**Background**

Chip factories on 150 mm wafers need to etch contact and via holes through oxide films. They want a single-wafer plasma etch system that stands in the cleanroom wall: operators load it from the clean side, and technicians service it from the chase behind. About 60 machines a year are planned. The maker is a vacuum-equipment builder with a machining and sheet-metal shop. Dedicated tooling must pay for itself within a year's machines, and two fitters assemble each one.

**Goals**

- Take wafers from one cassette and return them to a second, without handling by people.
- Etch holes with a widened mouth and a straight lower wall.
- Remove at least 400 nm of oxide a minute and finish at least 30 wafers an hour.
- Keep room air out of the etch chamber while wafers change.
- Let one person open the etch chamber for cleaning with at most 150 N, leaving all supply lines connected.

**Constraints**

- Front: at most 1300 mm wide and 1750 mm high.
- Depth: at most 1750 mm behind the wall's clean face, without pump pipes, exhaust duct and cables.
- Mass: at most 750 kg dry, without pumps and chillers.
- Wafers: 150 mm diameter, 0.675 mm thick, 57.5 mm flat. Cassettes: 25 slots at 4.76 mm pitch.
- Site supplies: 208 V three-phase at 30 A, air at 6 bar, nitrogen, cooling water, eight process gases (some toxic) and helium.
- Site connections: 100 mm exhaust duct, and KF50 and KF40 pump lines at the floor behind the machine.
- Powered doors that a hand can reach in operation may press with at most 150 N until the gap has closed.
- Works cost: at most 180,000 dollars.

---

**What the brief asks in numbers**

Thirty wafers an hour leave 120 s for each. Air is regulated to 5.5 bar, so the drives do not depend on the site's full 6 bar. The largest steady load on a drive is the atmosphere on a movable electrode: on a 250 mm bore it presses with 0.049 m² x 100 kPa = 4.9 kN.

**Fitting four stations behind one wall**

1. **Stations on a square.** Load station, entrance lock, etch chamber and exit lock stand on a 380 mm square. In a line behind the load station at 670 mm, the last module would end at 670 + 3 x 380 + 190 = 2000 mm, over the 1750 mm limit. Four abreast need 1520 mm, over the 1300 mm width. On the square, both locks' outer doors face the same load station, so one shuttle serves both cassettes.

2. **Two locks.** With a single lock, pumping down, venting and the exchange of wafers all queue for one room. With two, one wafer enters and another leaves while a third is etched.

3. **The mouth-widening stage shares the entrance lock.** A straight-walled etch cannot widen the mouth, so a fluorine source etches a bowl first. A separate module to the left of the lock would reach 797 mm from the machine's centre, and only 650 mm is available. Instead, a heated pedestal 195 mm beside the entrance arm rises 65 mm and shuts the source chamber with its rim. The seal takes an estimated 1400 N. One 50 mm cylinder pulls with about 970 N, so there are two, one each side of the stem.

**Moving a wafer without dropping it**

4. **Folding arms.** Each arm must reach 380 mm from a lock room only 336 mm wide, so a rigid arm cannot turn inside. Two 120 mm links and a blade that carries the wafer 172 mm beyond the wrist give 2 x 120 x cos 30° + 172 = 380 mm. Two parallelograms, geared at the elbow, keep the blade on a radius.

5. **Pins for the handoff.** Three pins rise 30 mm through pedestal and chuck. Their tips stand 8.5 mm above the blade's rim, so the blade leaves freely.

6. **Alignment before vacuum.** A chuck on the load station turns each wafer until a light curtain finds its flat. All later seats then receive it at a known angle, and the chamber needs no turning drive.

**Doors that seal hard and close softly**

7. **Wedge doors.** Each slit is 222 x 32 mm. A sliding door with a 1:5 wedge presses its moulded seal with about 1410 N. Shutting takes 1410 x (0.2 wedge + 0.2 seal + 0.1 pad) = 705 N, and a 50 mm piston gives 1080 N.

8. **Two pressures on the outer doors.** A hand can reach these slits through the wafer's lane. They close on 0.6 bar, which is 118 N. A switch allows full pressure only in the last 6 mm of the 40 mm stroke, when the door already laps the slit by 2 mm.

**The etch chamber**

9. **Adjustable gap.** The upper electrode moves between 8 and 58 mm from the wafer's seat: wide for the transfer, narrow for the etch. An air cylinder would hold only its end positions. A single central screw would stand where the stem brings gas and RF. Four ball screws, linked by a chain, keep the electrode level. The motor gives 4 Nm x 1.5 x 2π / 5 mm x 0.8 = 6.0 kN against 4.9 kN, and a brake holds it. The 1.1 kN to spare must carry the moving parts' weight and the friction of two large seals, which is to be tested.

10. **Electrostatic hold with helium behind the wafer.** A clamp ring would cover the wafer's rim. Helium at 20 Torr lifts with at most 2.67 kPa x 0.0167 m² = 45 N. The buried poles should hold with about 90 N, still to be tested.

11. **The whole top is hinged.** It carries electrode, gap drive and RF match, and its lines pass round the hinges, so nothing is disconnected. The top weighs on the hinges with an estimated 120 Nm. Springs take 90 Nm and friction adds 30 Nm, which leaves 60 Nm. The front handle is 0.56 m from the hinges, 0.44 m of it level: about 107 N pulled square to that line, or 137 N straight up.

12. **Separate pump lines.** Etch gas from both process chambers goes to the KF50 line. The locks' air goes to the KF40 line.

**Materials and processes for 60 a year**

13. **Vacuum bodies milled from 6061 aluminium.** Casting patterns would have to be paid for by 60 sets, and castings still need all their sealing faces machined. The lower chamber weighs about 26 kg in aluminium and would weigh about 76 kg in stainless steel. Hard anodising protects what meets plasma.

14. **Alumina and quartz** for insulators, chuck, edge ring and windows.

15. **Clear exit lid.** The wafer can be seen through 25 mm of acrylic. Over the 345 mm seal span the atmosphere causes about 0.3 x 0.1 x 345² / 25² = 5.7 MPa. At 15 mm it would be 16 MPa, too much for years of load, which acrylic bears to about 10 MPa.

16. **Sheet enclosures.** Panels, hood and gas box are mostly 1.5 mm stainless steel, cut by laser and folded. They need no dedicated tools.

17. **One mould.** The door seal is vulcanised into its groove. Four doors a machine make 240 a year to share the tool.

**Made in the shop**

- Welded frame of 50 mm square tube with a 10 mm deck.
- Milled locks, chambers, doors and arm pieces; turned stems, pins and shafts.
- Folded stainless and painted sheet.
- Bent 304L pump pipes and 316L gas tubes, with welded ends.

**Bought**

- RF generators, isotropic match, flow controllers, gauges and valves.
- Motors, air cylinders, belt actuators, ball screws and bearings.
- Hinges, gas spring, monitor, computer and switchgear.

These are mostly catalogue units, which keeps development and tooling out of the works cost.

**Order of assembly**

1. Weld the frame; fit feet, generators, indexers, shuttle and load station.
2. Build each lock with its arm, doors and drives, and set it on the deck.
3. Build the lower chamber on the bench. Screw the locks to it, then bolt all three down.
4. Fit lids and source, then the hinged top with gap drive, electrode and match.
5. Fit pump lines, power units, motor cables and air hoses under the deck.
6. Fit chamber cover, gas box, hood, cassette bay, console and front; lay the control cables.
7. Fit the rear panel with its valves; connect water, gas, helium and RF.
8. Fit the remaining panels and the tray, connect the pipes to the pump lines at the floor, leak-test, and teach the handoffs.

**Check against the brief**

- Front: met, 1160 x 1550 mm of 1300 x 1750 mm.
- Depth: met, about 1520 of 1750 mm to the helium valves at the rear. The pump pipes, which the limit leaves out, reach about 2000 mm.
- Mass: met by estimate, 620 of 750 kg; to be weighed.
- Cassettes and wafers: met, 25 slots at 4.76 mm; the indexers travel 125 mm, and 24 pitches take 114 mm.
- Cassette to cassette without hands: shuttle, load station and arms are provided; the handoffs are to be tested.
- Thirty wafers an hour: to be tested; estimate 35.
- 400 nm a minute: to be tested; estimate 450.
- Hole shape: to be tested; both etch stages are provided.
- Air kept out of the chamber: met by a door on each side of both locks; leak rate to be tested.
- Opening force: 107 to 137 N of 150 N by estimate, to be tested. Over 126 Nm, a straight lift would miss it, so the top must be weighed and its springs chosen to suit. Lines stay connected: met.
- Reachable doors: met, 118 N of 150 N until the slit is lapped.
- Electrical supply: met. The most loaded phase takes at most 12 + 7 + 1.7 = 20.7 A of 30 A.
- Air, nitrogen, water, gas, exhaust and pump connections: met, with eight gas inlets and one for helium, a 98 mm duct collar, and KF50 and KF40 ends at the floor.
- Toxic gases: not shown. The site's joints on the gas box's roof, and the process gas joints after the box, such as the filter's at the rear, lie outside its suction; whether they need extracted covers must be settled before release.
- Two fitters: not shown. The top's 120 Nm at 0.21 m mean about 58 kg, which needs a hoist.
- Works cost: not costed; the sum against 180,000 dollars and the mould's payback within 60 machines are to be worked out. Milled plate, folded sheet and catalogue drives serve it.

Weak spots that stay open until tested:

- With a tenth lost to seal friction, the pedestal needs about 4.4 bar to seal. The pressure switch on the air reservoir therefore opens under 5 bar and shuts off the gases, which leaves 0.6 bar for the loss in the regulator.
- Gear play lets the stretched blade stray an estimated 0.25 mm each way. The reach motor's play adds about 0.17 mm each way along the radius, and 0.35 mm at the pedestal, where the arm is half folded. The tapered nests, which gather 1.2 mm, and pockets, 2 mm, must absorb both.
- The source tube runs hot beside its rubber seals. A fan cools it, and a 160 °C cut-out stops the RF; FKM stands about 200 °C.

Open points:

- Safe force in the open cassette bay: missed. The indexers' motors can press with up to 370 N there, and the lift with a full cassette adds its weight of about 29 N on the way down: 370 + 29 = 399 N, though at only 20 mm/s. Before release they need a warning beside the bay, and their motor current must be cut until they press, up or down, with a measured 150 N at most, as allowed for doors. Whether they then still lift a full cassette is to be tested. The model has neither the warning nor the cut in motor current yet.

design.py (build123d, millimetres) builds the pieces and their assembly, and ends with product, the parts list, where each made piece names the folder of its shop programs. Part 1 of 11:

FILE: design.py
"""Single-wafer plasma oxide etcher for 150 mm wafers, through-the-wall build.

x to the right, y from the cleanroom face to the rear, z up from the floor. Repeated and turned pieces are built about
their own axis; the panels of a cabinet and the pieces of a vacuum module share that module's datum.
"""

from functools import cache
from math import acos, asin, atan, ceil, cos, degrees, hypot, pi, radians, sin, tan

from build123d import *


# ---- Stock and standards
T = 1.5  # all panel sheet; the inside bend radius is one thickness
CLEAR = {3: 3.4, 4: 4.5, 5: 5.5, 6: 6.6, 8: 9}
COARSE = {3: 0.5, 4: 0.7, 5: 0.8, 6: 1, 8: 1.25, 10: 1.5, 16: 2}
PILOT = 3.3  # for 4.2 tapping screws
BEARINGS = {"685 pair": (5, 11, 12), "688": (8, 16, 5), "7201 pair": (12, 32, 20), "6805": (25, 37, 7)}
PIVOT_SEAT, REACH_SEAT, GAP_SEAT = 10.985, 15.985, 31.98  # N7, for the bearings that only their fit holds
DOWEL_SEAT = 5.98
KF = {16: (30, 17.2), 25: (40, 26.2), 40: (55, 41.2), 50: (75, 52.2)}  # ISO 2861: outside, recess
KF_RIM, KF_WEB, KF_LENGTH, PIPE_WALL = 3, 3.9, 20, 2
PIPE_BEND = {25: 50, 40: 80, 50: 100}
CORD, GROOVE_W, GROOVE_D = 3, 4, 2.3  # static FKM seals, squeezed 23%
THIN_CORD, THIN_GROOVE, RING_STRETCH = 2, (2.8, 1.5), 0.4
WAFER_D, WAFER_T, WAFER_FLAT = 150, 0.675, 57.5  # SEMI M1
WAFER_FLAT_R = (WAFER_D**2 - WAFER_FLAT**2) ** 0.5 / 2
POCKET_R, NEST_R = WAFER_D / 2 + 0.7, WAFER_D / 2 + 0.2  # at the floor of the stations' pockets, and of the blade's nest
SLOT_PITCH, SLOT_FIRST, SLOT_W, SLOTS, CASSETTE_H = 4.76, 14.53, 1.9, 25, 143  # SEMI E1

# ---- Stations
PITCH = 380
X_SEND = -227
X_RECEIVE = X_SEND + PITCH
Y_CASSETTE, Y_LANE, Y_MIDDLE = 190, 350, 670
Y_REAR = Y_MIDDLE + PITCH
HALF = PITCH / 2
DECK, DECK_T = 710, 10

# ---- Frame
FRAME_X, FRAME_FRONT, FRAME_BACK, FRAME_Z = 545, 120, 1430, 50
TUBE, TUBE_WALL, WELD_VENT = 50, 3, 3.5
LEG_X = FRAME_X - TUBE / 2
LEG_Y = (FRAME_FRONT + TUBE / 2, FRAME_BACK - TUBE / 2)
FRAME_Y = (FRAME_FRONT + FRAME_BACK) / 2
RAIL_Z = (FRAME_Z + TUBE / 2, DECK - DECK_T - TUBE / 2)
MIDDLE_RAIL_Y = 926
PAN_T = 3
PAN_Z = FRAME_Z + TUBE + PAN_T
PANEL_DEPTH = 15
SIDE_SCREWS = [(y, z) for y in (-420, 420) for z in RAIL_Z]
GENERATORS = ((-245, 560), (245, 560))
PAN_VENTS, PAN_VENT_X = ((185, 300), (820, 895)), range(260, 470, 20)  # the generators' cooling air, in and out
GENERATOR_SCREWS, GENERATOR_JACK = [(-180, 237), (180, -237)], (120, 120)

# ---- Front
FRONT_X, FRONT_H, TRIM = 580, 1550, 30
INNER_X = FRONT_X - TRIM
PANEL_X, FACE = INNER_X - 2, 5
LOWER_Z, FASCIA_Z = (40, 696), (701, 1508)
OPENING_X, OPENING_Z = (-468, 485), 1142
NOTCH_X, NOTCH_Z = 32, 1417
SILL_LIP, SILL_Z, SILL_RIDGE, SILL_BACK = 723, 757, 75, 100
STRAP_W, STRAP_T = 50, 8
STRAP_Z, FRONT_BOLT_Z = (60, 1500), (200, 560)
FASCIA_SCREWS = [(x, z) for x in (-533, 533) for z in (900, 1170, 1440)]
BACK_SCREWS = [(x, z) for x in (-510, 510) for z in (920, 1460)]
PANEL_RAIL_Z = (143, 665)
KEEPERS = [(x, PANEL_RAIL_Z[0]) for x in (-436, 436)]
TABS = [(-422, 687)]
TRAY_X, TRAY_L, TRAY_ARM_T = (-4, 484), 226, 8
TRAY_Y, TRAY_Z, TRAY_TOP = -16, 678, 10
TRAY_WALL, TRAY_SWING, TRAY_STRIP_T, TRAY_CHANNEL = FACE - TRAY_Y, 80, 3, 16
STAY_PIVOT, STAY_SLIDER = (12, 15), (-140, 4)  # y and z from the tray's axis
STAY_T, STAY_WASHER, STAY_SHOULDER = 2.5, 1.6, (5.5, 5)  # DIN 923 M4 x 5
CLEVIS_SCREW_Z, CLEVIS_SEAT, CLEVIS_HALF = (-16, -30), 12, TRAY_ARM_T / 2 + 2 * STAY_WASHER + STAY_T
COLUMN_X, COLUMN_TOP, CONTROL_X, CONTROL_SEAM = (382, 485), 1124, 435, 911
FRONT_BUTTONS = [(CONTROL_X - 29, 1071), (CONTROL_X, 1071), (CONTROL_X + 29, 1071), (CONTROL_X, 1040), (CONTROL_X, 1008)]
FRONT_KEYS = [(CONTROL_X, 972), (CONTROL_X, 943)]
FRONT_STOP = (CONTROL_X, 868)
VIDEO_SOCKET, KEYBOARD_SOCKET = (416, 773), (453, 773)
USB_A = (12, 4.5)  # the shell of a USB type A plug
CONSOLE_W, CONSOLE_D, CONSOLE_H = 448, 355, 277
CONSOLE_X, CONSOLE_FRONT = 258.5, 25
CONSOLE_Y = CONSOLE_FRONT + CONSOLE_D / 2
CONSOLE_SCREWS = [(x, y) for x in (-190, 90) for y in (-40, 130)]
CONSOLE_KNOB = (190, -150)
FLOPPY, CORD_GLAND = (184.5, 137), (-210, 50)
MONITOR_W, MONITOR_H, MONITOR_D = 382, 330, 45
MONITOR_X, MONITOR_Y, MONITOR_Z = 219.5, -10, 1338
MONITOR_INLET = (8, -17)
VESA = [(x, z) for x in (-50, 50) for z in (-50, 50)]  # VESA 100

# ---- Cassette bay
BAY_X, BAY_TOP, BAY_BACK = (-467.5, 381.5), 1138, 474
BAY_SCREWS = [(x, y) for x in (BAY_X[0] - 14, BAY_X[1] + 14) for y in (190, 440)]
WELL = 133
DIVIDER_X, DIVIDER_FRONT, DIVIDER_FOOT = -39, 150, 262
DIVIDER_SCREW_Y, FLOOR_SCREW_Y = (200, 430), (175, 240)
BAY_WINDOWS = ((-404, -140), (-16, 345))
BAY_WINDOW_FEET, BAY_WINDOW_TOP, BAY_WINDOW_LAP = (761, 814), 1038, 10
LANE_X, LANE_TOP, LANE_FOOT = (-315, -50), 874, -330  # the left transfer opening; under the floor it is wider, for the station's actuator
RECEIVE_NOTCH_X, RECEIVE_NOTCH_TOP = (69, 253), 870

# ---- Indexers
INDEXER_Z, INDEXER_TRAVEL, CASSETTE_LOW = 430, 125, 645
CASSETTE_Z = (695, 710)
CASSETTE_SHIFT, CASSETTE_FOOT, CASSETTE_PLAY = 2, (86, -72, 70), 0.15  # so shifted, a wafer that is pushed home lies on the station's centre; half width, front and back
INDEXER_PLATE, CARRIAGE_H, PLATFORM_T = 10, 40, 7
BRIDGE_Z = INDEXER_PLATE + CARRIAGE_H + INDEXER_TRAVEL
INDEXER_COLUMN = CASSETTE_LOW - PLATFORM_T - INDEXER_Z - INDEXER_PLATE - CARRIAGE_H
LEAD_Y, POST_Y = 15, -20
GUIDE_RODS = [(x, LEAD_Y) for x in (-55, 55)]
INDEXER_BOLTS = [(x, LEG_Y[0] - Y_CASSETTE) for x in (-40, 40)]
POST_SCREWS = [(x, POST_Y) for x in (-7, 7)]
LEAD_NUT_SCREWS = [(x, LEAD_Y) for x in (-8, 8)]
NEMA17 = [(x, y) for x in (-15.5, 15.5) for y in (-15.5, 15.5)]

# ---- Shuttle and load station; heights from the deck
SHUTTLE_Y, SLIDE_X, ACTUATOR_H = 292, 47, 30
SPATULA_STROKE, STATION_STROKE = Y_LANE - Y_CASSETTE, Y_MIDDLE - Y_LANE
SPATULA_Z, SPATULA_ROOT, SLIDE_TOP = 68, 100, 56
SPATULA_NEST_R, SPATULA_RIM = WAFER_D / 2 + 1, 0.5
SADDLE_HOLES = [(x, y) for x in (-19, 19) for y in (-10, 10)]
RISER_HOLES, RISER_FEET, RISER_SEAT = [(0, -8), (0, 8)], [(-7, 0), (7, 0)], 5
STATION_X, STATION_Y, LIFT_FOOT, LIFT_STROKE = -75, 45, -68, 30
LIFT_HOLES = [(0, -20), (0, 20)]
SENSOR_SCREWS = [(-130, -18), (-130, 18)]

# ---- Locks; heights from the deck
LOCK_H, LOCK_FLOOR, LOCK_R, LOCK_FLAT, LID_T = 120, 40, 168, 160, 25
SLIT_W, SLIT_H, SLIT_Z = 222, 32, 80  # slit 200 low
DOOR_W, DOOR_H, DOOR_STROKE, DOOR_ROD_Y = 256, 48, 40, 7.5
DOOR_SEAT, DOOR_TAPER, DOOR_PLAY = 11.4, 0.2, (0.03, 0.03)  # a 1:5 wedge: the seal lifts off in the first 3 of the stroke; play at the back and at the seat
DOOR_PAD_T, DOOR_PISTON = 1, 50  # the seal, squeezed 21%, presses with 1410 N; shutting takes 1410 x (0.2 wedge + 0.2 seal with PFPE grease + 0.1 pad) = 705 N of the piston's 1080 N
DOOR_PAD_WINDOW, DOOR_PAD_PROUD = (122, 18), 0.3  # half its width and height: the pad lies at least 2 outside the chamber's slit all round
DOOR_BEAD, DOOR_SEAL_FOOT = 2.2, 0.8  # the seal fills 82% of its groove
DOOR_STEM_D, DOOR_STEM_COLLAR, DOOR_SPACER_H, DOOR_SPACER_T = 8, 6, 64, 24
DOOR_ROOM_X, DOOR_ROOM_Z = 130, (14, 54, 108)  # half its width; floor, foot of the seat, top
DOOR_ROOM_Y = [DOOR_SEAT - DOOR_TAPER * (z - SLIT_Z) for z in DOOR_ROOM_Z[:0:-1]]  # its depth at the top and below the seat
DOOR_GUIDE_T, DOOR_GUIDE_SCREWS = 3, [(x, SLIT_Z) for x in (-139, 139)]
MODULE_BOLTS = [(x, y) for x in (-165, 165) for y in (-165, 165)]
LID_SCREWS = [(a * u, b * v) for u, v in ((180, 135), (135, 180)) for a in (-1, 1) for b in (-1, 1)] + [(0, 181)]
JOINT_X, JOINT_FLANGE, JOINT_POCKET, JOINT_Z = 180, 10, (50, 30, 20), (48, 58)  # two M6 draw each lock onto the chamber with 12 kN; its seal takes 2.2 kN
CYLINDERS = {20: (16, 32, 8, 5), 50: (32, 45, 16, 6)}  # compact, by bore: half width, length without the stroke, rod, screws
CYLINDER_HOLES = {piston: [(-x, 0), (x, 0)] for piston, x in ((20, 29), (50, 38))}
ROD_OUT, ROD_THREAD, ROD_THREAD_L = 8, 10, 16  # of the 50 bore
WAFER_SENSOR, WAFER_SENSOR_SCREWS = (-150, -35), [(7, -20), (-7, 20)]  # on the exit lid, over the wafer's way from the chamber
WAFER_SENSOR_L, WAFER_SENSOR_H, WAFER_SENSOR_SOCKET = 56, 25, (5, 8)

# ---- Transfer arms
LINK, LINK_GAP, LINK_W, LINK_T, FOLDED, STRETCHED = 120, 32, 10, 13, 120, 30
PIVOT_L, PIVOT_BOSS, PIVOT_PILOT, PIVOT_THREAD_L = BEARINGS["685 pair"][2], (6.8, 0.5), 3, 5  # the boss bears on the inner rings alone
ARM_PLATE_T, ELBOW_GEAR_T, DRIVE_HUB = 8, 5.5, 7.98
ELBOW = (LINK * cos(radians(FOLDED)), LINK * sin(radians(FOLDED)))
WRIST = 2 * ELBOW[0]
BLADE_L = PITCH - 2 * LINK * cos(radians(STRETCHED))
TURRET_FOOT, TURRET_TOP, BLADE_Z, BLADE_T, BLADE_RIM = 42, 51, 81, 2, 1
WRIST_Z = BLADE_Z + BLADE_T + BLADE_RIM
LOWER_LINK_Z, UPPER_LINK_Z = TURRET_TOP + PIVOT_BOSS[1], WRIST_Z - PIVOT_BOSS[1] - LINK_T
UPPER_PIVOT_Z = UPPER_LINK_Z + LINK_T - PIVOT_L
GEAR_SCREW_R, GEAR_SCREW_SEAT = 10, 3
BLADE_ROOT, BLADE_SCREWS = 26, [(38, -16), (38, 16)]
BLADE_W, PADDLE_R, PADDLE_TIP, PADDLE_EYE, PADDLE_MOUTH = 60, 83, 72, 68, 44  # the pins and the aligner's chuck rise through the eye, and leave by the mouth
TURN_MODULE, TURN_TEETH = 1.5, (80, 20)
ARM_BACKLASH = 0.015  # modules on each gear: both meshes together let the stretched blade stray 0.25 each way
TURN_CENTRES = TURN_MODULE * sum(TURN_TEETH) / 2
ARM_HOUSING_L, TURN_GEAR_Z, TURRET_END, REACH_MOTOR_Z = 60, -80, -90, -112

# ---- Isotropic module and pin lifters
ISO_X, ISO_END, PEDESTAL_STROKE, ISO_CYLINDERS = -195, -315, 65, [(0, 65), (0, -65)]
ISO_LID_SCREWS = [(x, side * y) for x, y in ((180, 135), (-70, 181), (ISO_END + 12, 135)) for side in (-1, 1)]
ISO_BODY_H, ISO_BORE, ISO_FLANGE, SOURCE_L = 70, 166, 8, 158
CHUCK_Z, LIFTER_TOP, LIFTER_END, LIFTER_D, PIN_STROKE = 63, 44, -190, 50, 30
PEDESTAL_PISTON, PIN_PISTON, PEDESTAL_GROOVE_D = 50, 20, 2.4  # two cylinders, one each side of the stem, pull with 1940 N; the seal, squeezed 20%, takes 1400 N
BUSH_D, BUSH_Z, BUSH_FLANGE, BUSH_FLAT, BUSH_RING, BUSH_RING_Z = 63, (-92, 32), 5, 32.5, 58, 14
LIFTER_FLANGE_R, STEM_FLANGE_R, YOKE_R, YOKE_SCREW_Z, YOKE_Z = 38, 42, 48, 3, (-12, 7)  # the yoke's underside and top, from the stem's end

# ---- Main chamber and gap drive; heights from the deck
CHAMBER_H, CHAMBER_FLOOR, CHAMBER_SILL, CHAMBER_BORE, UPPER_TOP = 130, 20, 24, 300, 210
GAP_OPEN, GAP_LEAST = 58, 8
SHOWER_Z = CHUCK_Z + GAP_OPEN
HOUSING_D, HOUSING_Z, GAP_PLATE_Z, GAP_PLATE_T = 250, 171, 310, 20
HOUSING_SEAL_Z, HOUSING_FLOOR = (183, 199), 20
PUMP_PORT_Y, THROTTLE_L, VANE_Z, VALVE_ARM, VALVE_PILOT, ISOLATION_STROKE = 118, 60, -32, 70, (0, -75), 25
THROTTLE_MOTOR_L, THROTTLE_FLAT = 66, 45
COUPLING_D, COUPLING_X, COUPLING_SCREW_X = 14, 32.2, 40  # the spindle's hub: a set screw bears on the flat of the motor's shaft
TOP_HINGE_X, TOP_HINGE_OUT, TOP_HINGE_W, TOP_LEAF_T, TOP_SHELF, TOP_SWING = (-164, 164), 20, 44, 8, -14, 55  # the top's weight, then vacuum, shuts it
TOP_BASE_SCREWS, TOP_LEAF_SCREWS = [(0, -40), (0, -95)], [(-12, 34), (12, 34)]  # x and z from a hinge's middle
CHAIN_PITCH, SPROCKET_TEETH, SPROCKET_Z = 8, 16, 232  # ISO 606 05B
SPROCKET_R = CHAIN_PITCH / 2 / sin(pi / SPROCKET_TEETH)
GAP_SCREW_X = 19 * CHAIN_PITCH
TENSIONER_SCREWS, TENSIONER_TRAVEL, TENSIONER_FOOT = [(-150, y) for y in (-18, 18)], 14, 8
GAP_PAIR_L = BEARINGS["7201 pair"][2]
GAP_SCREWS = [(a * GAP_SCREW_X, b * GAP_SCREW_X) for a, b in ((1, -1), (1, 1), (-1, 1), (-1, -1))]
GAP_LEAD, GAP_TEETH, GAP_GEAR_Z, GAP_MOTOR_Z, GAP_MOTOR_L = 5, (60, 40), 219, 248, 170
GAP_MOTOR = (GAP_SCREW_X, sum(GAP_TEETH) / 2 - GAP_SCREW_X)
GAP_BRACKET_SCREWS = [(-10, 37), (5, 37)]
NUT_SCREWS = [(-19, 0), (19, 0)]
WINDOW_Z = 78
WINDOW_SCREWS = [(x, z) for x in (-110, 0, 110) for z in (-31, 31)]
DETECTOR_SCREWS = [(-55, -29), (-55, 29)]
MATCH_W, MATCH_D, MATCH_H = 250, 250, 204
MATCH_SCREWS = [(x, y) for x in (-100, 100) for y in (-90, 90)]

# ---- Covers
GUARD_Z, COVER_Z, COVER_SEAM, COVER_HALF = (180, 270), (250, 610), 590, HALF + 2 * T
GUARD_SCREWS = [(x, 195) for x in (-120, 120)]
COVER_SCREWS = [(x, 259) for x in range(-170, 171, 85)]
REAR_COVER_SCREWS, LINE_NOTCH_X, LINE_NOTCH_Z = COVER_SCREWS[::4], (-106, 144), (318, 437)  # from the rear guard's tongue up
LINE_GUARD_T, LINE_GUARD_SCREWS, LINE_SLOT = 5, [(LINE_NOTCH_X[0] - 14, 380), (LINE_NOTCH_X[1] + 14, 380)], 11.5
GAP_CABLE_SLOT = (135, 90)  # beside the match's ports
HANDLE_Z, CHAMBER_HANDLE_Z, HANDLE_HOLES = 477, 158, (-70, 70)
HOOD_X, HOOD_Y, HOOD_TOP, HOOD_EDGE = (X_SEND + ISO_END - T, -59), (540, 1243), 1165, 859  # a hand has 64 between the bay and the pull
HOOD_LIP_X, HOOD_LIP_Y = -34, (572, 853)  # over the exit lock's outer door
HOOD_SEAT, HOOD_SWING = LANE_TOP + T, 65
HOOD_AXIS, HOOD_HINGE_X = (HOOD_Y[1] - 3, HOOD_TOP + 6), (-490, -165)  # y and z; on the gas box
APRON_Y, APRON_END, APRON_LEG_END = (BAY_BACK + 2 * T, HOOD_Y[0] + PANEL_DEPTH), -40, 518  # the hood's base bridges the wafer's lane
APRON_LIP_X, APRON_LIP_H, APRON_SCREW = (-530, -90), 42, (-54, 497)
HOOD_SWITCH = (-478, HOOD_SEAT + 24)
LUG_T, LUG_REACH, FORK = 6, 22, 14
STRUT_X, STRUT_FOOT, STRUT_HEAD = -335, (APRON_Y[1] + T + LUG_REACH, HOOD_SEAT + 22), (HOOD_AXIS[0] - 300, HOOD_TOP - T - LUG_REACH)  # y and z of the gas spring's pins
STRUT_D, STRUT_BORE, STRUT_ROD, STRUT_OUT = 18, 15, 8, 45  # tube, its bore, rod, and the rod's length that shows under the shut hood
HOOD_SIDE_SCREWS = [(y, DECK + 20) for y in (900, 1200)]
PULL = (-295, 1104)
AMBER_Y, AMBER_Z = (580, 1205), (900, 1135)
AIR_X, AIR_Y, AIR_TOP = 348, (126, 858), 850
AIR_WINDOW, AIR_GAUGE, AIR_HINGE_Y = (560, 790), (750, 812), (220, 740)

# ---- Gas box and rear
GAS_X, GAS_FRONT, GAS_TOP, GAS_ROOF_T = (-FRAME_X, -125), 1246, 1320, 5
GAS_BACK = FRAME_BACK - PANEL_DEPTH
GAS_SEAM, STRIP_W = 908, 84
STRIP_X = GAS_X[0] + STRIP_W / 2
GAS_DOOR_X = (GAS_X[0] + STRIP_W + 3, GAS_X[1] - 12)
GAS_BOX_SCREWS = [(x, y) for x in (-400, -200) for y in (1280, 1360)]
STRIP_SCREWS = [(STRIP_X, z) for z in (798, 1295)]
GAS_COVER_SCREWS = [(x, z) for x in (-435, -160) for z in (735, 883)]
REAR_BUTTONS = [(STRIP_X + x, z) for z in (1164, 1134) for x in (16, -16)]
REAR_KEYS = [(STRIP_X, 1094), (STRIP_X, 1062)]
REAR_STOP, HOUR_METER = (STRIP_X, 992), (STRIP_X, 935)
STRIP_SOCKETS = [(STRIP_X, 851), (STRIP_X, 742)]
REAR_FACE = FRAME_BACK + T
REAR_SCREW_Z = (130, 380, 630)
POWER_X, POWER_Z, POWER_DEPTH = (-335, 200), (55, 640), 160
GAS_LATCH, POWER_LATCH = (GAS_DOOR_X[0] + 40, 1100), (POWER_X[1] - 45, 590)
BREAKER, RATING_PLATE, CABLE_PORT = (-420, 438), (-480, 380), (-468, 590)
REAR_SOCKETS = [(-420, 298), (-375, 255)]
SERVICE_VALVES, WHEEL_D, WHEEL_Z = [(238, 122 + 57 * k) for k in range(5)], 52, (36, 52)  # from below: two water loops, in and out; nitrogen
WATER_RETURNS, FLOW_SWITCH_L = SERVICE_VALVES[1::2], 40
EXHAUST, LOCK_PORT = (275, 565), (335, 450)
CHAMBER_PORT = (430, DECK - THROTTLE_L - KF_WEB - VALVE_ARM)
PORT_Y = FRAME_BACK + 45
FORELINE_DROPS = ((-120, 1965), (-34, 1958))
FORELINE_TURNS = (1860, 1610)

# ---- Gas sticks, helium and air
FLOW_L, FLOW_AXIS, FLOW_FEET = 124, 12.7, [(-9, -34.5), (9, 34.5)]  # MFC foot
GAS_VALVE_L, INLET_L, INLET_BEAD, STUB_L, GAS_RAIL_T = 50, 30, 21.7, 24, 6  # from bead to bead
GASKET, GASKET_T = (11.9, 5.6), 0.7  # nickel; each female end comes with one, clipped to its bead by a retainer
VALVE_SPAN = GAS_VALVE_L + 2 * GASKET_T
STICK_PITCH, STICK_COUNT, STICK_MIDDLE = 35, 8, sum(GAS_DOOR_X) / 2
FLOW_PLATE_T, FLOW_PLATE_SCREWS = 3, [(13.2, -43.5), (-13.2, 43.5)]  # reached from the gas door
STICK_Y = GAS_FRONT + T + GAS_RAIL_T + FLOW_PLATE_T + FLOW_AXIS
GAS_INLETS = [(STICK_MIDDLE + STICK_PITCH * (k - (STICK_COUNT - 1) / 2), STICK_Y) for k in range(STICK_COUNT)]
FLOW_Z = GAS_TOP - INLET_L - VALVE_SPAN - FLOW_L / 2
VALVE_Z = (FLOW_L + VALVE_SPAN) / 2
MANIFOLD_Z = -FLOW_L / 2 - VALVE_SPAN - STUB_L - 8
GAS_RAIL_SCREWS = [(x, z) for x in (-3 * STICK_PITCH, 3 * STICK_PITCH) for z in (-54, 54)]
HELIUM_STAND, HELIUM_FEET = (60, REAR_FACE + 2.5), [(-130, -34), (25, -34)]  # the middle of its two rows, and its rear face
HELIUM_Z, FILTER_Z, ROW_Y, ROW_INLET_X = 90, 175, HELIUM_STAND[1] + FLOW_AXIS, -104  # helium below, process gas above
HAND_VALVE_FEET, HELIUM_SOCKET = [(-7, -7), (7, 7)], (18, -160)
AIR_TERMINAL, TERMINAL_FEET = (470, AIR_WINDOW[0]), [(0, -135), (0, 135)]
AIR_REGULATOR, REGULATOR_FEET = (485, AIR_GAUGE[0]), [(-32, -14), (-32, 14)]
REGULATOR_OUTLET = (0, -38)
AIR_FEED = (AIR_REGULATOR[0] - AIR_TERMINAL[0], AIR_REGULATOR[1] + REGULATOR_OUTLET[1] - AIR_TERMINAL[1])

# ---- Motor drivers and the ways of cables and hoses
LACING_X, LACING_TOP, LACING_W, LACING_T = -40, 415, 20, 5
RISER_X, RISER_Y = 430, (AIR_TERMINAL[1], 990)
DRIVER_Y, DRIVER_H = FRAME_BACK - POWER_DEPTH, 100
DRIVERS = [(LACING_X + 30 * k, 190) for k in range(-5, 6)]
DRIVER_RAILS, DRIVER_SOCKET_Y = [(LACING_X - 15 + side * 118, DRIVERS[0][1]) for side in (-1, 1)], -45
FITTING_D, FITTING_L, PORT_INSET, PORT_SIDE = 8, 8, 18, 10  # push-in, for 4 mm hose
SPEED_VALVE_L = 20  # a meter-out throttle with its push-in end
DOOR_VALVE_HALF, DOOR_VALVE_H, DOOR_VALVE_OUTLET, DOOR_COIL_END = 22, 30, (0, 23), 33
VALVE_PITCH, VALVE_COUNT = 11, 22
VALVE_OUTLETS = [(VALVE_PITCH * (k - (VALVE_COUNT - 1) / 2), 58) for k in range(VALVE_COUNT)]
VALVE_OUTLETS[17:17] = [(y, z - 16) for y, z in VALVE_OUTLETS[15:17]]  # the pedestal's valves have an outlet for each of its cylinders
SLIDE_PORTS, LIFT_PORTS = [(0, 120), (0, 134)], [(5, 14), (5, 44)]
ACTUATOR_SOCKET, ACTUATOR_HOLE, DECK_HOLE = (90, 28), 82, 20

# ---- Ports and position switches
PORT, WATER_PORT, GAS_PORT, SWITCH_PORT, BULKHEAD = (16, 1.5), (12, 1), (10, 1), (8, 1), (16, 1)  # thread and pitch
PORT_MOUTH, PORT_CORE, PANEL_HOLE = (17, 2.6), 14.5, 16.2  # the mouth takes an O-ring 14 x 2
CONTACT_MOUTH = 11.5  # for an O-ring 8 x 2
N_THREAD, JACK_L, PLUG_SEAT, PLUG_PIN, PLUG_L, COAX_D = (15.88, 1.058), 18, 8, 21, 35, 5  # N jack, RG-400
UNION_L, NIPPLE_L, ELBOW_AXIS = 20, 32, 12
SWITCH_L, SWITCH_GAP = 30, 0.5
INDEXER_SWITCH, CASSETTE_SWITCH, TURN_SWITCH_R, REACH_COLLAR_Z = (35, 25), (77, -20), 45, TURN_GEAR_Z - 22
LIMIT_X, LIMIT_Y, LIMIT_T = 60, 150, 4
LIMIT_Z = (GAP_PLATE_Z - GAP_OPEN + GAP_LEAST, GAP_PLATE_Z + GAP_PLATE_T)
LIMIT_SCREWS = [(LIMIT_X - 25, LIMIT_Y + y) for y in (-6, 6)]
INTERSEAL_PORT, LIMIT_WAY = (-60, sum(HOUSING_SEAL_Z) / 2), (100, 290)  # x and z at the rear: all lines of the top pass round its hinges

# ---- Inside the electrodes, lifters and isotropic module
CHANNEL_W, FEED_R, FEED_SPREAD, WATER_SHOULDER = 12, 36, 25, 21
LOWER_CHANNEL, UPPER_CHANNEL = (51, 225), (54, 90)  # radius, and the angle between the two ports
LOWER_BODY_T, LOWER_CAP_T, UPPER_BODY_T, UPPER_LID = 19, 5, 30, (18, 66, 7)
RF_FEED, CONTACT_ANGLES, FEED_END = (38, 0), (125, 305), -70
SHIELD_X, SHIELD_Y, SHIELD_H = 78, (-78, 66), 50
SHIELD_SCREWS = [(x, y) for x in (-SHIELD_X - 9, SHIELD_X + 9) for y in (-55, 43)]
GAUGE_PORT, HELIUM_PORT_Z, STEM_L, STEM_FLAT = (-118, -45), -150, 203, 8.5
STEM_SCREW = (6, STEM_L - 20)  # beside the gas bore
HELIUM_FLAT, GAS_STUD, HELIUM_DUMP = 33, 18, (118, -45)
CHUCK_T, POLE_PAD, PAD_METAL = 5, 1.5, 0.1  # the pads' depth under the top, and their thickness; at 1200 V a pole, under 0.25 of alumina, the wafer is held with 90 N, and 20 Torr of helium lift it with 40 N
CHUCK_FLAT, CHUCK_TURN = WAFER_FLAT_R - 2, CONTACT_ANGLES[0]  # the aligner turns each wafer's flat to the chuck's
BELLOWS_SEAT, BELLOWS_L, BELLOWS_FREE, BELLOWS_CAP = 6, 25, 60, 16  # edge-welded, and welded vacuum-tight to its flange below and its cap above
HEATER_R, HEATER_T, HEATER_END = (42, 62), 6, -110
HEATER_LEG = (-sum(HEATER_R) / 2, 0)
BAND_Z, BAND_H, ISO_MATCH_X, ISO_MATCH_W = (9, 71), 54, 115, 150
FIN_R, FIN_T, FIN_PITCH, FINS = 60, 1.5, 4.5, 5  # at each end of a band; both bands have 0.4 m2
SOURCE_CAP_HALF, SOURCE_CAP_H, SOURCE_CAP_SEAT, SOURCE_SEAL_Z, CUT_OUT_Z = 64, 28, 19, 12, 5
SOURCE_BOX_BACK, SOURCE_BOX_Y, SOURCE_BOX_H, SOURCE_BOX_T = -74, 75, SOURCE_L - 24, 2
SOURCE_FAN, SOURCE_FAN_SIZE, RETURN_SCREWS = (0, 67), (120, 38), [(-50, 67), (50, 67)]  # fan and fins keep the tube under 150 C with 325 W in its wall
SOURCE_FAN_SCREWS = [(k * 52.5, k * 52.5) for k in (-1, 1)]
ISO_MATCH_FEET, ISO_MATCH_JACK = [(ISO_MATCH_X + ISO_MATCH_W / 2, y) for y in (-86, 86)], (ISO_MATCH_X + 120, 60)

# ---- Inside the RF match; places are x and z on its front or rear wall
COIL, COIL_D, COIL_SPAN = (-58, 155), 80, (12, 112)
TRANSFORMER, CORE, WINDING_T, CHEEK_T = (55, 147), (30, 50, 40), 3.5, 6
TRANSFORMER_L = CORE[2] + 2 * (CHEEK_T + WINDING_T)
TRANSFORMER_TURNS, COIL_TURNS = (8, 32), 36  # 1:4, the secondary's middle earthed; 65 uH
PRIMARY_ENDS, SECONDARY_ENDS, WINDING_GAP = (182, 108), (208, 325, 82), 145  # degrees round the core
TUNER, FAN, EARTH_STUDS = (0, 55), (0, 160), [(100, 70), (100, 30)]
COIL_SCREWS, TUNER_SCREWS, FAN_SCREWS = [(-15, 0), (15, 0)], [(-55, 0), (55, 0)], [(k * 35.75, k * 35.75) for k in (-1, 1)]
MATCH_PORTS = [(45 * k, 90) for k in range(-2, 3)]  # gas, water in, water out, RF to the lower electrode, RF in

# ---- Pumping and venting of the locks, exhaust and supplies
LOCK_PUMP, LOCK_VENT, LOCK_GAUGE, ISO_PUMP, ISO_GAUGE = (0, 140), (-90, -65), (95, 95), (-232, 140), (-215, 140)
LOCK_RELIEF = (-90, 95)
LOCK_PORTS = [LOCK_VENT, LOCK_GAUGE, LOCK_RELIEF]
BRANCH_BELLOWS, OUTLET_BELLOWS = (26, 20, 60), (41, 33)  # formed: outside, inside, length; each takes up 2 of offset any way
PUMP_BORE, PUMP_RING, SCREEN_D, SMALL_ARM, SMALL_STROKE, SMALL_VALVE_L, BRANCH_LEG = 24, 33, 34, 50, 17, 140, 165
HEADER_X, HEADER_Y, HEADER_Z, EXIT_BRANCH_X, HEADER_PADS = (-320, 410), 1235, LOCK_PORT[1], 385, (-250, 170)
INNER_PORT_Y = FRAME_BACK - 40
BRANCH_Y, ISO_BRANCH_Y = HEADER_Y - 8, HEADER_Y + 20
BRANCH_TURN = degrees(asin((BRANCH_Y - Y_REAR - LOCK_PUMP[1]) / BRANCH_LEG))
EXIT_BRANCH_TURN = degrees(acos((EXIT_BRANCH_X - X_RECEIVE - LOCK_PUMP[1]) / BRANCH_LEG))
EXIT_BRANCH_Y = Y_MIDDLE + BRANCH_LEG * sin(radians(EXIT_BRANCH_TURN))
BRANCH_X = X_SEND + LOCK_PUMP[0] + BRANCH_LEG * cos(radians(BRANCH_TURN))
ISO_BRANCH_X, POSITIONER_SOCKET = (-295, -215), (40, 0)  # it slants down to the pump elbow's level, and passes behind the entrance lock's branch
INTERSEAL_X = X_RECEIVE - 110
GAS_EXHAUST, EXHAUST_D, EXHAUST_Z, EXHAUST_SWITCH, EXHAUST_SWITCH_L = (-260, 1345), 50, 660, (1380, 750), 30
EXHAUST_END_L = REAR_FACE + 2.5 - GAS_EXHAUST[1]
EXHAUST_WAY = [(*GAS_EXHAUST, EXHAUST_Z + EXHAUST_END_L), (*GAS_EXHAUST, EXHAUST_Z), (EXHAUST[0], GAS_EXHAUST[1], EXHAUST_Z), (EXHAUST[0], GAS_EXHAUST[1], EXHAUST[1]), (EXHAUST[0], GAS_EXHAUST[1] + EXHAUST_END_L, EXHAUST[1])]
SERVICE_WAYS = [(255 + 28 * k, 1285) for k in range(5)]  # helium, water in, water out, RF to the lower electrode, RF in
GAP_MOTOR_BUSH, LIMIT_BUSH, INTERSEAL_WAY = (395, 1285), (227, 1285), (INTERSEAL_X, 1258)
SOURCE_BUSH, AIR_WAY, SENSOR_BUSH, PILOT_WAY = (-100, 1257), (470, 825), (360, 894), (-480, 1290)
RESERVOIR, NITROGEN, EJECTOR, CHUCK_SUPPLY, SUPPLY_AXIS = (420, 1120), (310, 1120), (-150, 860), (160, 860), 60
RESERVOIR_FEET, SMALL_FEET, SUPPLY_FEET = [(-60, 0), (60, 0)], [(-28, 0), (28, 0)], [(-68, 0), (68, 0)]
RESERVOIR_OUTLETS, NITROGEN_OUTLETS = [(0, y) for y in (-70, 0, 70)], [(x, SUPPLY_AXIS) for x in (-10, 10)]
AIR_INLET = (RESERVOIR[0], PAN_Z + SUPPLY_AXIS)
GAS_TUBE, GAS_BEND = (6.35, 0.9), 13
MANIFOLD_LEVEL, SOURCE_GAS = FLOW_Z + MANIFOLD_Z, (-470, 1215, DECK + LOCK_H + LID_T + ISO_BODY_H + SOURCE_L + 4 + ELBOW_AXIS)
HELIUM_INLET, HELIUM_OUTLET_Y, ROW_END = (-143, 1333), 1402, FLOW_L / 2 + VALVE_SPAN + STUB_L
PILOT_TERMINAL, PILOT_COUNT, PILOT_FEET, HELIUM_PILOT_WAY = (STICK_MIDDLE, 880), 2 * STICK_COUNT + 2, [(-113, 0), (113, 0)], (1385, 975)
PILOT_OUTLETS = [(VALVE_PITCH * (k - (PILOT_COUNT - 1) / 2), 58) for k in range(PILOT_COUNT)]

# ---- Power box; places on the mounting plate and on the back wall are x and z
MODULE, DUCT_SLOTS, DUCT_W, DUCT_H, DIN_W, DIN_H = 18, 13, 25, 60, 35, 7.5  # rail EN 60715; each unit's clamps face a slot of a duct
DUCT_L, CLAMP_Y, TERMINAL_W, POLE_PITCH = MODULE * DUCT_SLOTS, 30, 12, 25
PLATE_X, PLATE_Z, PLATE_T = (-313, -12), (140, 612), 2
PLATE_Y = DRIVER_Y + PANEL_DEPTH + PLATE_T
PLATE_SCREWS = [(x, z) for x in (PLATE_X[0] + 10, PLATE_X[1] - 10) for z in (PLATE_Z[0] + 12, PLATE_Z[1] - 10)]
DUCT_X, DUCT_Z, ROW_Z, ROW_SCREWS = -150, (595, 435, 262), (515, 348, 197), [(-90, 0), (90, 0)]
LOOM_X, LOOM_TIES = -297, (370, 510)
MODULAR_H, SUPPLY_H, TERMINAL_H = 85, 110, 64
INLET_SCREWS, INLET_DEPTH, INLET_PITCH, BREAKER_H, BREAKER_CLAMP = [(0, -31), (0, 31)], 48, 13, 136, -45
FRAME_EARTH, PANEL_EARTH, DOOR_EARTH = (10, 280), (-400, 590), (-230, 300)
MAINS_WAY, FLOOR_WAYS, WALL_WAYS, FLOW_WAY = (1325, 310), [(x, 122) for x in (-285, -255, -225)], [(60, 350), (150, 350)], (1370, 410)
ROOF_WAY, CONSOLE_WAY, HOOD_WAY = (10, 1295), (-481, 400), (HOOD_SWITCH[0], 640)
GAS_BOX_WAYS, CONSOLE_BACK_WAY, COLUMN_WAYS, MATCH_SOCKET = [(1300, 790), (1285, 850)], (-170, 80), [(203, -100), (143, -100)], (-22.5, 57)

# ---- Controls
SHELF_X, SHELF_Y, SHELF_Z, SHELF_LIP = (-490, POWER_X[0] + 12), (135, 1335), INDEXER_Z - TUBE, 25
SHELF_FRONT_SCREWS, SHELF_REAR_SCREWS = [(x, 150) for x in (-460, -350)], [(y, SHELF_Z - 15) for y in (1297, 1325)]
BUS_LANE, CARD_X, SIGNAL_LANE, CARD_Y, HEATER_WAY = -472, -410, -342, (560, 830), (-410, 1190)
SHELF_TIES = {BUS_LANE: (500, 690, 880, 1070, 1170), CARD_X: (1110,), SIGNAL_LANE: (320, 1060, 1190, 1310)}
CONSOLE_CARD, GAS_CARD, INTERLOCK_CARD, STANDOFF_D, STANDOFF_L = (-108, 48), (-270, 785), (85, 480), 4.2, 10
COMPUTER, COMPUTER_H, COMPUTER_FEET = (106, 60), 60, [(x, y) for x in (-103, 103) for y in (-45, 45)]
COMPUTER_SOCKETS = {  # its plug, its place on the top, and the length, width and depth of its mouth
    "bus": ("Micro-Fit 2x5", (-72, 30), (16.4, 7.4, 6.2)), "12 V": ("Micro-Fit 2x1", (-72, -35), (4.4, 7.4, 6.2)), "monitor": ("HDMI", (-35, -35), (15, 6, 9.2)),
    "video": ("D-sub 15", (10, -35), (25.2, 7.9, 6.2)), "keyboard": ("USB-A", (50, -35), (13, 5.5, 12.2)), "disk": ("USB-A", (78, 30), (13, 5.5, 12.2)),
}
GENERATOR_INLET, GENERATOR_PORT, DRIVER_INLET_Z, FLOW_SOCKET_Y, TUNER_SOCKET = (20, 60), (20, 125), -25, 92, (0, 25)
SUPPLY_SOCKET, ISO_MATCH_SOCKET, DETECTOR_SOCKET, TERMINAL_SOCKET, PILOT_SOCKET, FLAT_SOCKET = (-45, 0), (ISO_MATCH_X + 40, 60), (-58, 0), (0, 50), (60, 45), (-130, 40)
PLUNGER, COVER_SWITCH_L = PANEL_DEPTH - T, 30
POWER_SWITCH, GAS_SWITCH = (POWER_X[1] - 38, PAN_Z + 26), (GAS_DOOR_X[0] + 32, GAS_SEAM + 34)
POST_H, POST_T, POST_FEET = 275, 6, [(0, 24), (0, 40)]
POST = (X_RECEIVE + HALF + 2 + T + PLUNGER, 921)  # its switch opens when the chamber's cover comes off, or its top is lifted
SENSOR_L, SENSOR_SLOT, MOUNT_H = 45, 4, 5

# ---- Boards. A connector has its place and its groups of pins, one group for each cable.
# +24V is always on, +24S comes through the contactor, +24G through the gas relay, +24M and +24B through the motion relay.
BOARD_L, BOARD_W, BOARD_T, PLUG_ROW = 160, 100, 1.6, 38
BOARD_HOLES = [(x, y) for x in (-41, 41) for y in (-PLUG_ROW, PLUG_ROW)]
BUS = ["+24V", "0V", "+24S", "0V", "+15V", "+24G", "VAC1", "VAC2", "BUS_A", "BUS_B"]
IO_PORTS = {
    "J1": ((-62, -PLUG_ROW), [BUS]),
    "J2": ((-24, -PLUG_ROW), [BUS]),
    **{f"J{3 + k}": ((x, PLUG_ROW), [["+24F", f"IN{n}", "0V", f"IN{n + 1}"] for n in range(8 * k + 1, 8 * k + 9, 2)]) for k, x in enumerate((-62, -18, 18))},
    "J6": ((62, -PLUG_ROW), [["+24S", f"OUT{n}"] for n in range(1, 7)]),
    "J7": ((62, PLUG_ROW), [["+24F", "AN1", "0V"], ["+24F", "AN2", "0V"], ["+15V", "AN3", "0V", "VAC1"], ["+15V", "AN4", "0V", "VAC2"]]),
    "J8": ((12, -PLUG_ROW), [[rail, "UNIT_A", "0V", "UNIT_B"] for rail in ("+24S", "+24S", "+24S", "+24G", "+15V", "+15V")]),
}
ON_BUTTON, OFF_LAMP = ["READY", "ON", "ON", "0V"], ["STANDBY", "0V"]
INTERLOCK_PORTS = {
    "J1": ((-16, PLUG_ROW), [["24V_IN", "24V_IN", "24S_IN", "0V", "15V_IN", "0V"]]),
    "J2": ((20, PLUG_ROW), [BUS]),
    "J3": ((-62, -PLUG_ROW), [BUS]),
    "J4": ((20, -PLUG_ROW), [["LOOP1", "LOOP2"], ON_BUTTON, OFF_LAMP, ["COVER", "GUARDS"], ["", ""]]),
    "J5": ((-18, -PLUG_ROW), [["LOOP2", "READY"], ON_BUTTON, OFF_LAMP, ["+24I", "COVER"], ["+24I", "GAS_DOOR"], ["PUMPS1", "PUMPS2"], ["HOURS", "0V"], ["", ""]]),
    "J6": ((-62, PLUG_ROW), [["ON", "0V"], ["BUS_A", "BUS_B"]]),
    "J7": ((62, -PLUG_ROW), [["LOOP0", "LOOP1"], ["GUARDS", "FLOW"], ["FLOW", "WATER"], ["GAS_DOOR", "AIR"], ["RF1", "RF1_OK", "BUS_A", "BUS_B"], ["RF2", "RF2_OK", "BUS_A", "BUS_B"]]),
    "J8": ((62, PLUG_ROW), [["+24M", "BUS_A", "0V", "BUS_B"], ["+24B", "BUS_A", "0V", "BUS_B"]]),
}

CUT = Mode.SUBTRACT
AXES = {"X": Vector(1, 0, 0), "Y": Vector(0, 1, 0), "Z": Vector(0, 0, 1)}

# ---- Features. An axis names the direction of a feature; its places are the other two coordinates, in x, y, z order.
def across(axis, level):
    return {"X": Plane.YZ.offset(level), "Y": Plane.XZ.offset(-level), "Z": Plane.XY.offset(level)}[axis]


def circle_of(d, count, start=0, about=(0, 0)):
    turns = [radians(start + 360 * k / count) for k in range(count)]
    return [(about[0] + d / 2 * cos(a), about[1] + d / 2 * sin(a)) for a in turns]


def grille(middle, fan=80):
    """The holes before a fan of that size."""
    return [middle] + [at for k, d in enumerate((20, 42, 64, 86, 108), 1) if d < fan for at in circle_of(d, 6 * k, 0, middle)]


def shifted(places, u, v):
    return [(a + u, b + v) for a, b in places]


def oblong(u0, u1, v0, v1, radius=0):
    return [(u0, v0, radius), (u1, v0, radius), (u1, v1, radius), (u0, v1, radius)]


def outline(corners):
    """A sketch through corners (u, v) or (u, v, radius)."""
    with BuildSketch() as sketch:
        Polygon(*[c[:2] for c in corners], align=None)
        for radius in sorted({c[2] for c in corners if len(c) > 2 and c[2]}):
            spots = [Vector(c[:2]) for c in corners if c[2:] == (radius,)]
            fillet([v for v in sketch.vertices() if any((Vector(v) - s).length < 1e-4 for s in spots)], radius)
    return sketch.sketch


def prism(axis, shape, start, end, mode=Mode.ADD):
    sketch = outline(shape) if isinstance(shape, list) else shape
    extrude(across(axis, start) * sketch, amount=end - start, dir=AXES[axis], mode=mode)


def block(x0, x1, y0, y1, z0, z1, mode=Mode.ADD):
    with Locations(((x0 + x1) / 2, (y0 + y1) / 2, (z0 + z1) / 2)):
        Box(abs(x1 - x0), abs(y1 - y0), abs(z1 - z0), mode=mode)


def boss(axis, d, start, end, at=((0, 0),), mode=Mode.ADD):
    with Locations(*[across(axis, (start + end) / 2).location * Pos(u, v) for u, v in at]):
        Cylinder(d / 2, abs(end - start), mode=mode)


def bore(axis, d, start, end, at=((0, 0),)):
    boss(axis, d, start, end, at, CUT)


def countersink(size, level, at, up=1, axis="Z"):
    """For ISO 10642 heads; it opens toward +x, -y or +z, or the other way if up is -1."""
    with Locations(*[across(axis, level).location * Pos(u, v) * Rot(90 + 90 * up, 0, 0) for u, v in at]):
        Cone(1.12 * size, size / 2, 0.62 * size, align=(Align.CENTER, Align.CENTER, Align.MIN), mode=CUT)


def turned(profile, mode=Mode.ADD, arc=360):
    """A revolve about z of (radius, z) corners."""
    revolve(Plane.XZ * outline(profile), Axis.Z, arc, mode=mode)


def hexagon(flats):
    return circle_of(flats / cos(pi / 6), 6)


def folded(axis, line, start, end, t=T, radius=None):
    """Bent sheet: line is one face, the thickness lies to its left."""
    points = [Vector(p) for p in line]
    ways = [(b - a).normalized() for a, b in zip(points, points[1:])]
    face, back, r = [], [], radius or t
    for point, before, after in zip(points, ways[:1] + ways, ways + ways[-1:]):
        mitre = Vector(-before.Y - after.Y, before.X + after.X) * (t / (1 + before.dot(after)))
        turn = before.cross(after).Z
        near, far = (0, 0) if abs(turn) < 1e-6 else (r + t, r) if turn > 0 else (r, r + t)
        face.append((point.X, point.Y, near))
        back.append((point.X + mitre.X, point.Y + mitre.Y, far))
    prism(axis, face + back[::-1], start, end)


def pan(x0, x1, z0, z1, face, edge):
    """An upright panel at y = face with four flanges that end at y = edge, relieved at the corners."""
    way = 1 if edge > face else -1
    folded("Z", [(x0, edge), (x0, face), (x1, face), (x1, edge)][::way], z0 + 2 * T, z1 - 2 * T)
    folded("X", [(edge, z1), (face, z1), (face, z0), (edge, z0)][::way], x0 + 2 * T, x1 - 2 * T)


def pipe(corners, d, wall, radius):
    with BuildLine() as path:
        FilletPolyline(*corners, radius=radius)
    with BuildSketch(Plane(corners[0], z_dir=Vector(corners[1]) - Vector(corners[0]))) as section:
        Circle(d / 2)
        Circle(d / 2 - wall, mode=CUT)
    sweep(section.sketch, path.wire())
    return path.wire()


def gear_outline(module, teeth, phase=0, backlash=0.08):
    """Involute teeth, 20 degrees, thinned by backlash modules; phase 0 has a tooth on +x, 0.5 a gap."""
    pitch = module * teeth / 2
    base, root, tip = pitch * cos(radians(20)), pitch - 1.25 * module, pitch + module
    involute = lambda r: tan(acos(base / r)) - acos(base / r)
    half = lambda r: (pi / 2 - backlash) / teeth + involute(pitch) - involute(max(r, base))
    spot = lambda r, k, side: Vector(r, 0).rotate(Axis.Z, 360 * (k + phase) / teeth + side * degrees(half(r)))
    foot, edges = max(base, root), []
    for k in range(teeth):
        for side in (-1, 1):
            edges.append(Edge.make_three_point_arc(*(spot(r, k, side) for r in (foot, pitch, tip))))
            if foot > root:
                edges.append(Edge.make_line(spot(root, k, side), spot(foot, k, side)))
        edges += [Edge.make_line(spot(tip, k, -1), spot(tip, k, 1)), Edge.make_line(spot(root, k, 1), spot(root, k + 1, -1))]
    return Face(Wire.combine(edges)[0])


def kf_back(size, neck):
    """The flange's outline from its face at z = 0 to a neck of that diameter."""
    outside, recess = KF[size]
    return [(recess / 2, 2.5), (recess / 2, 0), (outside / 2, 0), (outside / 2, KF_RIM), (neck / 2, KF_RIM + (outside - neck) / 2 * tan(radians(15)))]


def ring_groove(ring, level, way=-1, cord=CORD, at=(0, 0), snug=False, deep=GROOVE_D):
    """A face groove for an O-ring of that bore, sunk from z = level. A snug ring is stretched over the inner wall, and stays there while its piece is handled."""
    width, depth = (GROOVE_W, deep) if cord == CORD else THIN_GROOVE
    inner = (ring + (RING_STRETCH if snug else cord - width)) / 2
    revolve(Pos(*at) * (Plane.XZ * outline(oblong(inner, inner + width, level, level + way * depth))), Axis((*at, 0), (0, 0, 1)), mode=CUT)


def polar(radius, *angles):
    return [(radius * cos(radians(angle)), radius * sin(radians(angle))) for angle in angles]


def stud(d, pitch, length, level=0, way=1):
    """The outline of a threaded end with its relief, from the shoulder to the tip."""
    core = d / 2 - 0.7 * pitch
    return [(r, level + way * z) for r, z in ((core, 0), (core, 2 * pitch), (d / 2, 2 * pitch), (d / 2, length - 0.7 * pitch), (core, length))]


def sealed_port(level, depth, at=((0, 0),)):
    """A tapped port that runs from z = level, up if depth is positive."""
    bore("Z", PORT[0], level, level + depth, at)
    bore("Z", PORT_MOUTH[0], level, level + PORT_MOUTH[1] * depth / abs(depth), at)


def pocket_wall(floor):
    """The lead-in of a wafer pocket, from its top down: it gathers a wafer that comes 2 off centre."""
    return [(POCKET_R + 1.3, floor + 3), (POCKET_R, floor + 0.8)]


def wafer_nest(radius, floor, depth, x=0):
    """A recess whose 45 degree wall centres the wafer and keeps it from sliding."""
    with Locations((x, 0, floor)):
        Cone(radius, radius + depth, depth, align=(Align.CENTER, Align.CENTER, Align.MIN), mode=CUT)


def water_ports(channel):
    return polar(FEED_R, channel[1] - FEED_SPREAD, channel[1] + FEED_SPREAD)


def water_channel(channel):
    """Out from one port, once round the electrode, and in to the other."""
    radius, middle = channel
    with BuildLine() as round_way:
        CenterArc((0, 0), radius, middle + FEED_SPREAD - 10, 380 - 2 * FEED_SPREAD)
    with BuildSketch() as sketch:
        SlotArc(round_way.edge(), CHANNEL_W)
        with PolarLocations((radius + FEED_R) / 2 - 1, 2, middle - FEED_SPREAD, 4 * FEED_SPREAD):
            SlotCenterToCenter(radius - FEED_R, CHANNEL_W + 1)
    return sketch.sketch


def rod_groove(rod, level, cord=CORD):
    """A groove in a bore, round a rod or tube of that diameter."""
    bore("Z", rod + 1.64 * cord, level - 0.65 * cord, level + 0.65 * cord)


def recess(axis, level, depth, at, length, width):
    """A socket's mouth or a window; it runs from that level, along the axis if depth is positive."""
    u, v = at
    prism(axis, oblong(u - length / 2, u + length / 2, v - width / 2, v + width / 2), level, level + depth, CUT)


def m8_socket(axis, level, way, at):
    bore(axis, 7, level, level + 7.2 * way, [at])


def cord_groove(corners):
    """The room of a seal that follows an outline, below z = 0."""
    line = outline(corners).wire()
    return Solid.extrude(Face(line.offset_2d(GROOVE_W / 2), [line.offset_2d(-GROOVE_W / 2)]), (0, 0, -GROOVE_D))


# ---- Standard parts
def make_o_ring(ring, cord=CORD):
    with BuildPart() as part:
        Torus((ring + cord) / 2, cord / 2)
    return part.part


def make_cord_seal(corners):
    line = Pos(0, 0, -GROOVE_D / 2) * outline(corners).wire()
    with BuildPart() as part:
        with BuildSketch(Plane(line @ 0, z_dir=line % 0)):
            Circle(CORD / 2)
        sweep(path=line)
    return part.part


@cache
def make_screw(standard, d, length):
    key = {3: 2.5, 4: 3, 5: 4, 6: 5, 8: 6}.get(d)
    tip = [(0, -length), (0.38 * d, -length), (d / 2, 0.12 * d - length)]
    with BuildPart() as part:
        if standard == "ISO4762":
            head = {3: 5.5, 4: 7, 5: 8.5, 6: 10, 8: 13}[d] / 2
            turned(tip + [(d / 2, 0), (head, 0), (head, 0.9 * d), (0.9 * head, d), (0, d)])
            prism("Z", hexagon(key), 0.45 * d, d, CUT)
        elif standard == "ISO7380":
            turned(tip + [(d / 2, 0), (0.95 * d, 0), (0.95 * d, 0.08 * d), (0.8 * d, 0.3 * d), (0.4 * d, 0.55 * d), (0, 0.55 * d)])
            prism("Z", hexagon(0.5 * d + 0.5), 0.2 * d, d, CUT)
        elif standard == "ISO10642":
            turned(tip + [(d / 2, -0.62 * d), (1.12 * d, 0), (0, 0)])
            prism("Z", hexagon(0.5 * d + 0.5), -0.44 * d, 0, CUT)
        elif standard == "ISO4026":
            turned(tip + [(d / 2, 0), (0, 0)])
            prism("Z", hexagon(d / 2), -d / 2, 0, CUT)
        else:
            turned([(0, -length), (0.1 * d, -length), (d / 2, 0.8 * d - length), (d / 2, 0), (0.95 * d, 0), (0.95 * d, 0.48 * d), (0.62 * d, 0.83 * d), (0, 0.83 * d)])
            block(-d / 2, d / 2, -0.4, 0.4, 0.4 * d, d, CUT)
            block(-0.4, 0.4, -d / 2, d / 2, 0.4 * d, d, CUT)
    return part.part


def make_nut(d, flats, height):
    with BuildPart() as part:
        prism("Z", hexagon(flats), 0, height)
        bore("Z", d, 0, height)
    return part.part


def make_washer_screw():
    """M6 x 50; its washer bears on z = 0."""
    with BuildPart() as part:
        boss("Z", 12, 0, 1.6)
        add(Pos(0, 0, 1.6) * make_screw("ISO4762", 6, 50))
    return part.part


@cache
def make_sleeve(outside, inside, length):
    with BuildPart() as part:
        boss("Z", outside, 0, length)
        bore("Z", inside, 0, length)
    return part.part


def make_inner_ring(number):
    d, outside, width = BEARINGS[number]
    return make_sleeve(d + 0.32 * (outside - d), d, width)


def make_paired_rings(number, outer):
    """The outer or the inner rings of a preloaded pair; each row of balls is a rib on the inner rings."""
    d, outside, width = BEARINGS[number]
    section, play = (outside - d) / 2, 0.01 * outer
    land, crest = (d / 2 + k * section + play for k in (0.32, 0.7))
    half = 0.3 * section + play
    rows = [corner for z in (0.22 * width, 0.78 * width) for corner in ((land, z - half), (crest, z - half), (crest, z + half), (land, z + half))]
    with BuildPart() as part:
        edge, gap = (outside if outer else d) / 2, 0.2 * outer
        turned([(edge, width), (edge, 0), *[(r + gap * (r == land), z) for r, z in ((land, 0), *rows, (land, width))]])
    return part.part


def make_outer_ring(number):
    d, outside, width = BEARINGS[number]
    return make_sleeve(outside, d + 0.32 * (outside - d) + 0.4, width)


# ---- Frame
def square_tube(axis, start, end):
    prism(axis, oblong(-TUBE / 2, TUBE / 2, -TUBE / 2, TUBE / 2, 4), start, end)
    inside = TUBE / 2 - TUBE_WALL
    prism(axis, oblong(-inside, inside, -inside, inside, 4 - TUBE_WALL), start, end, CUT)
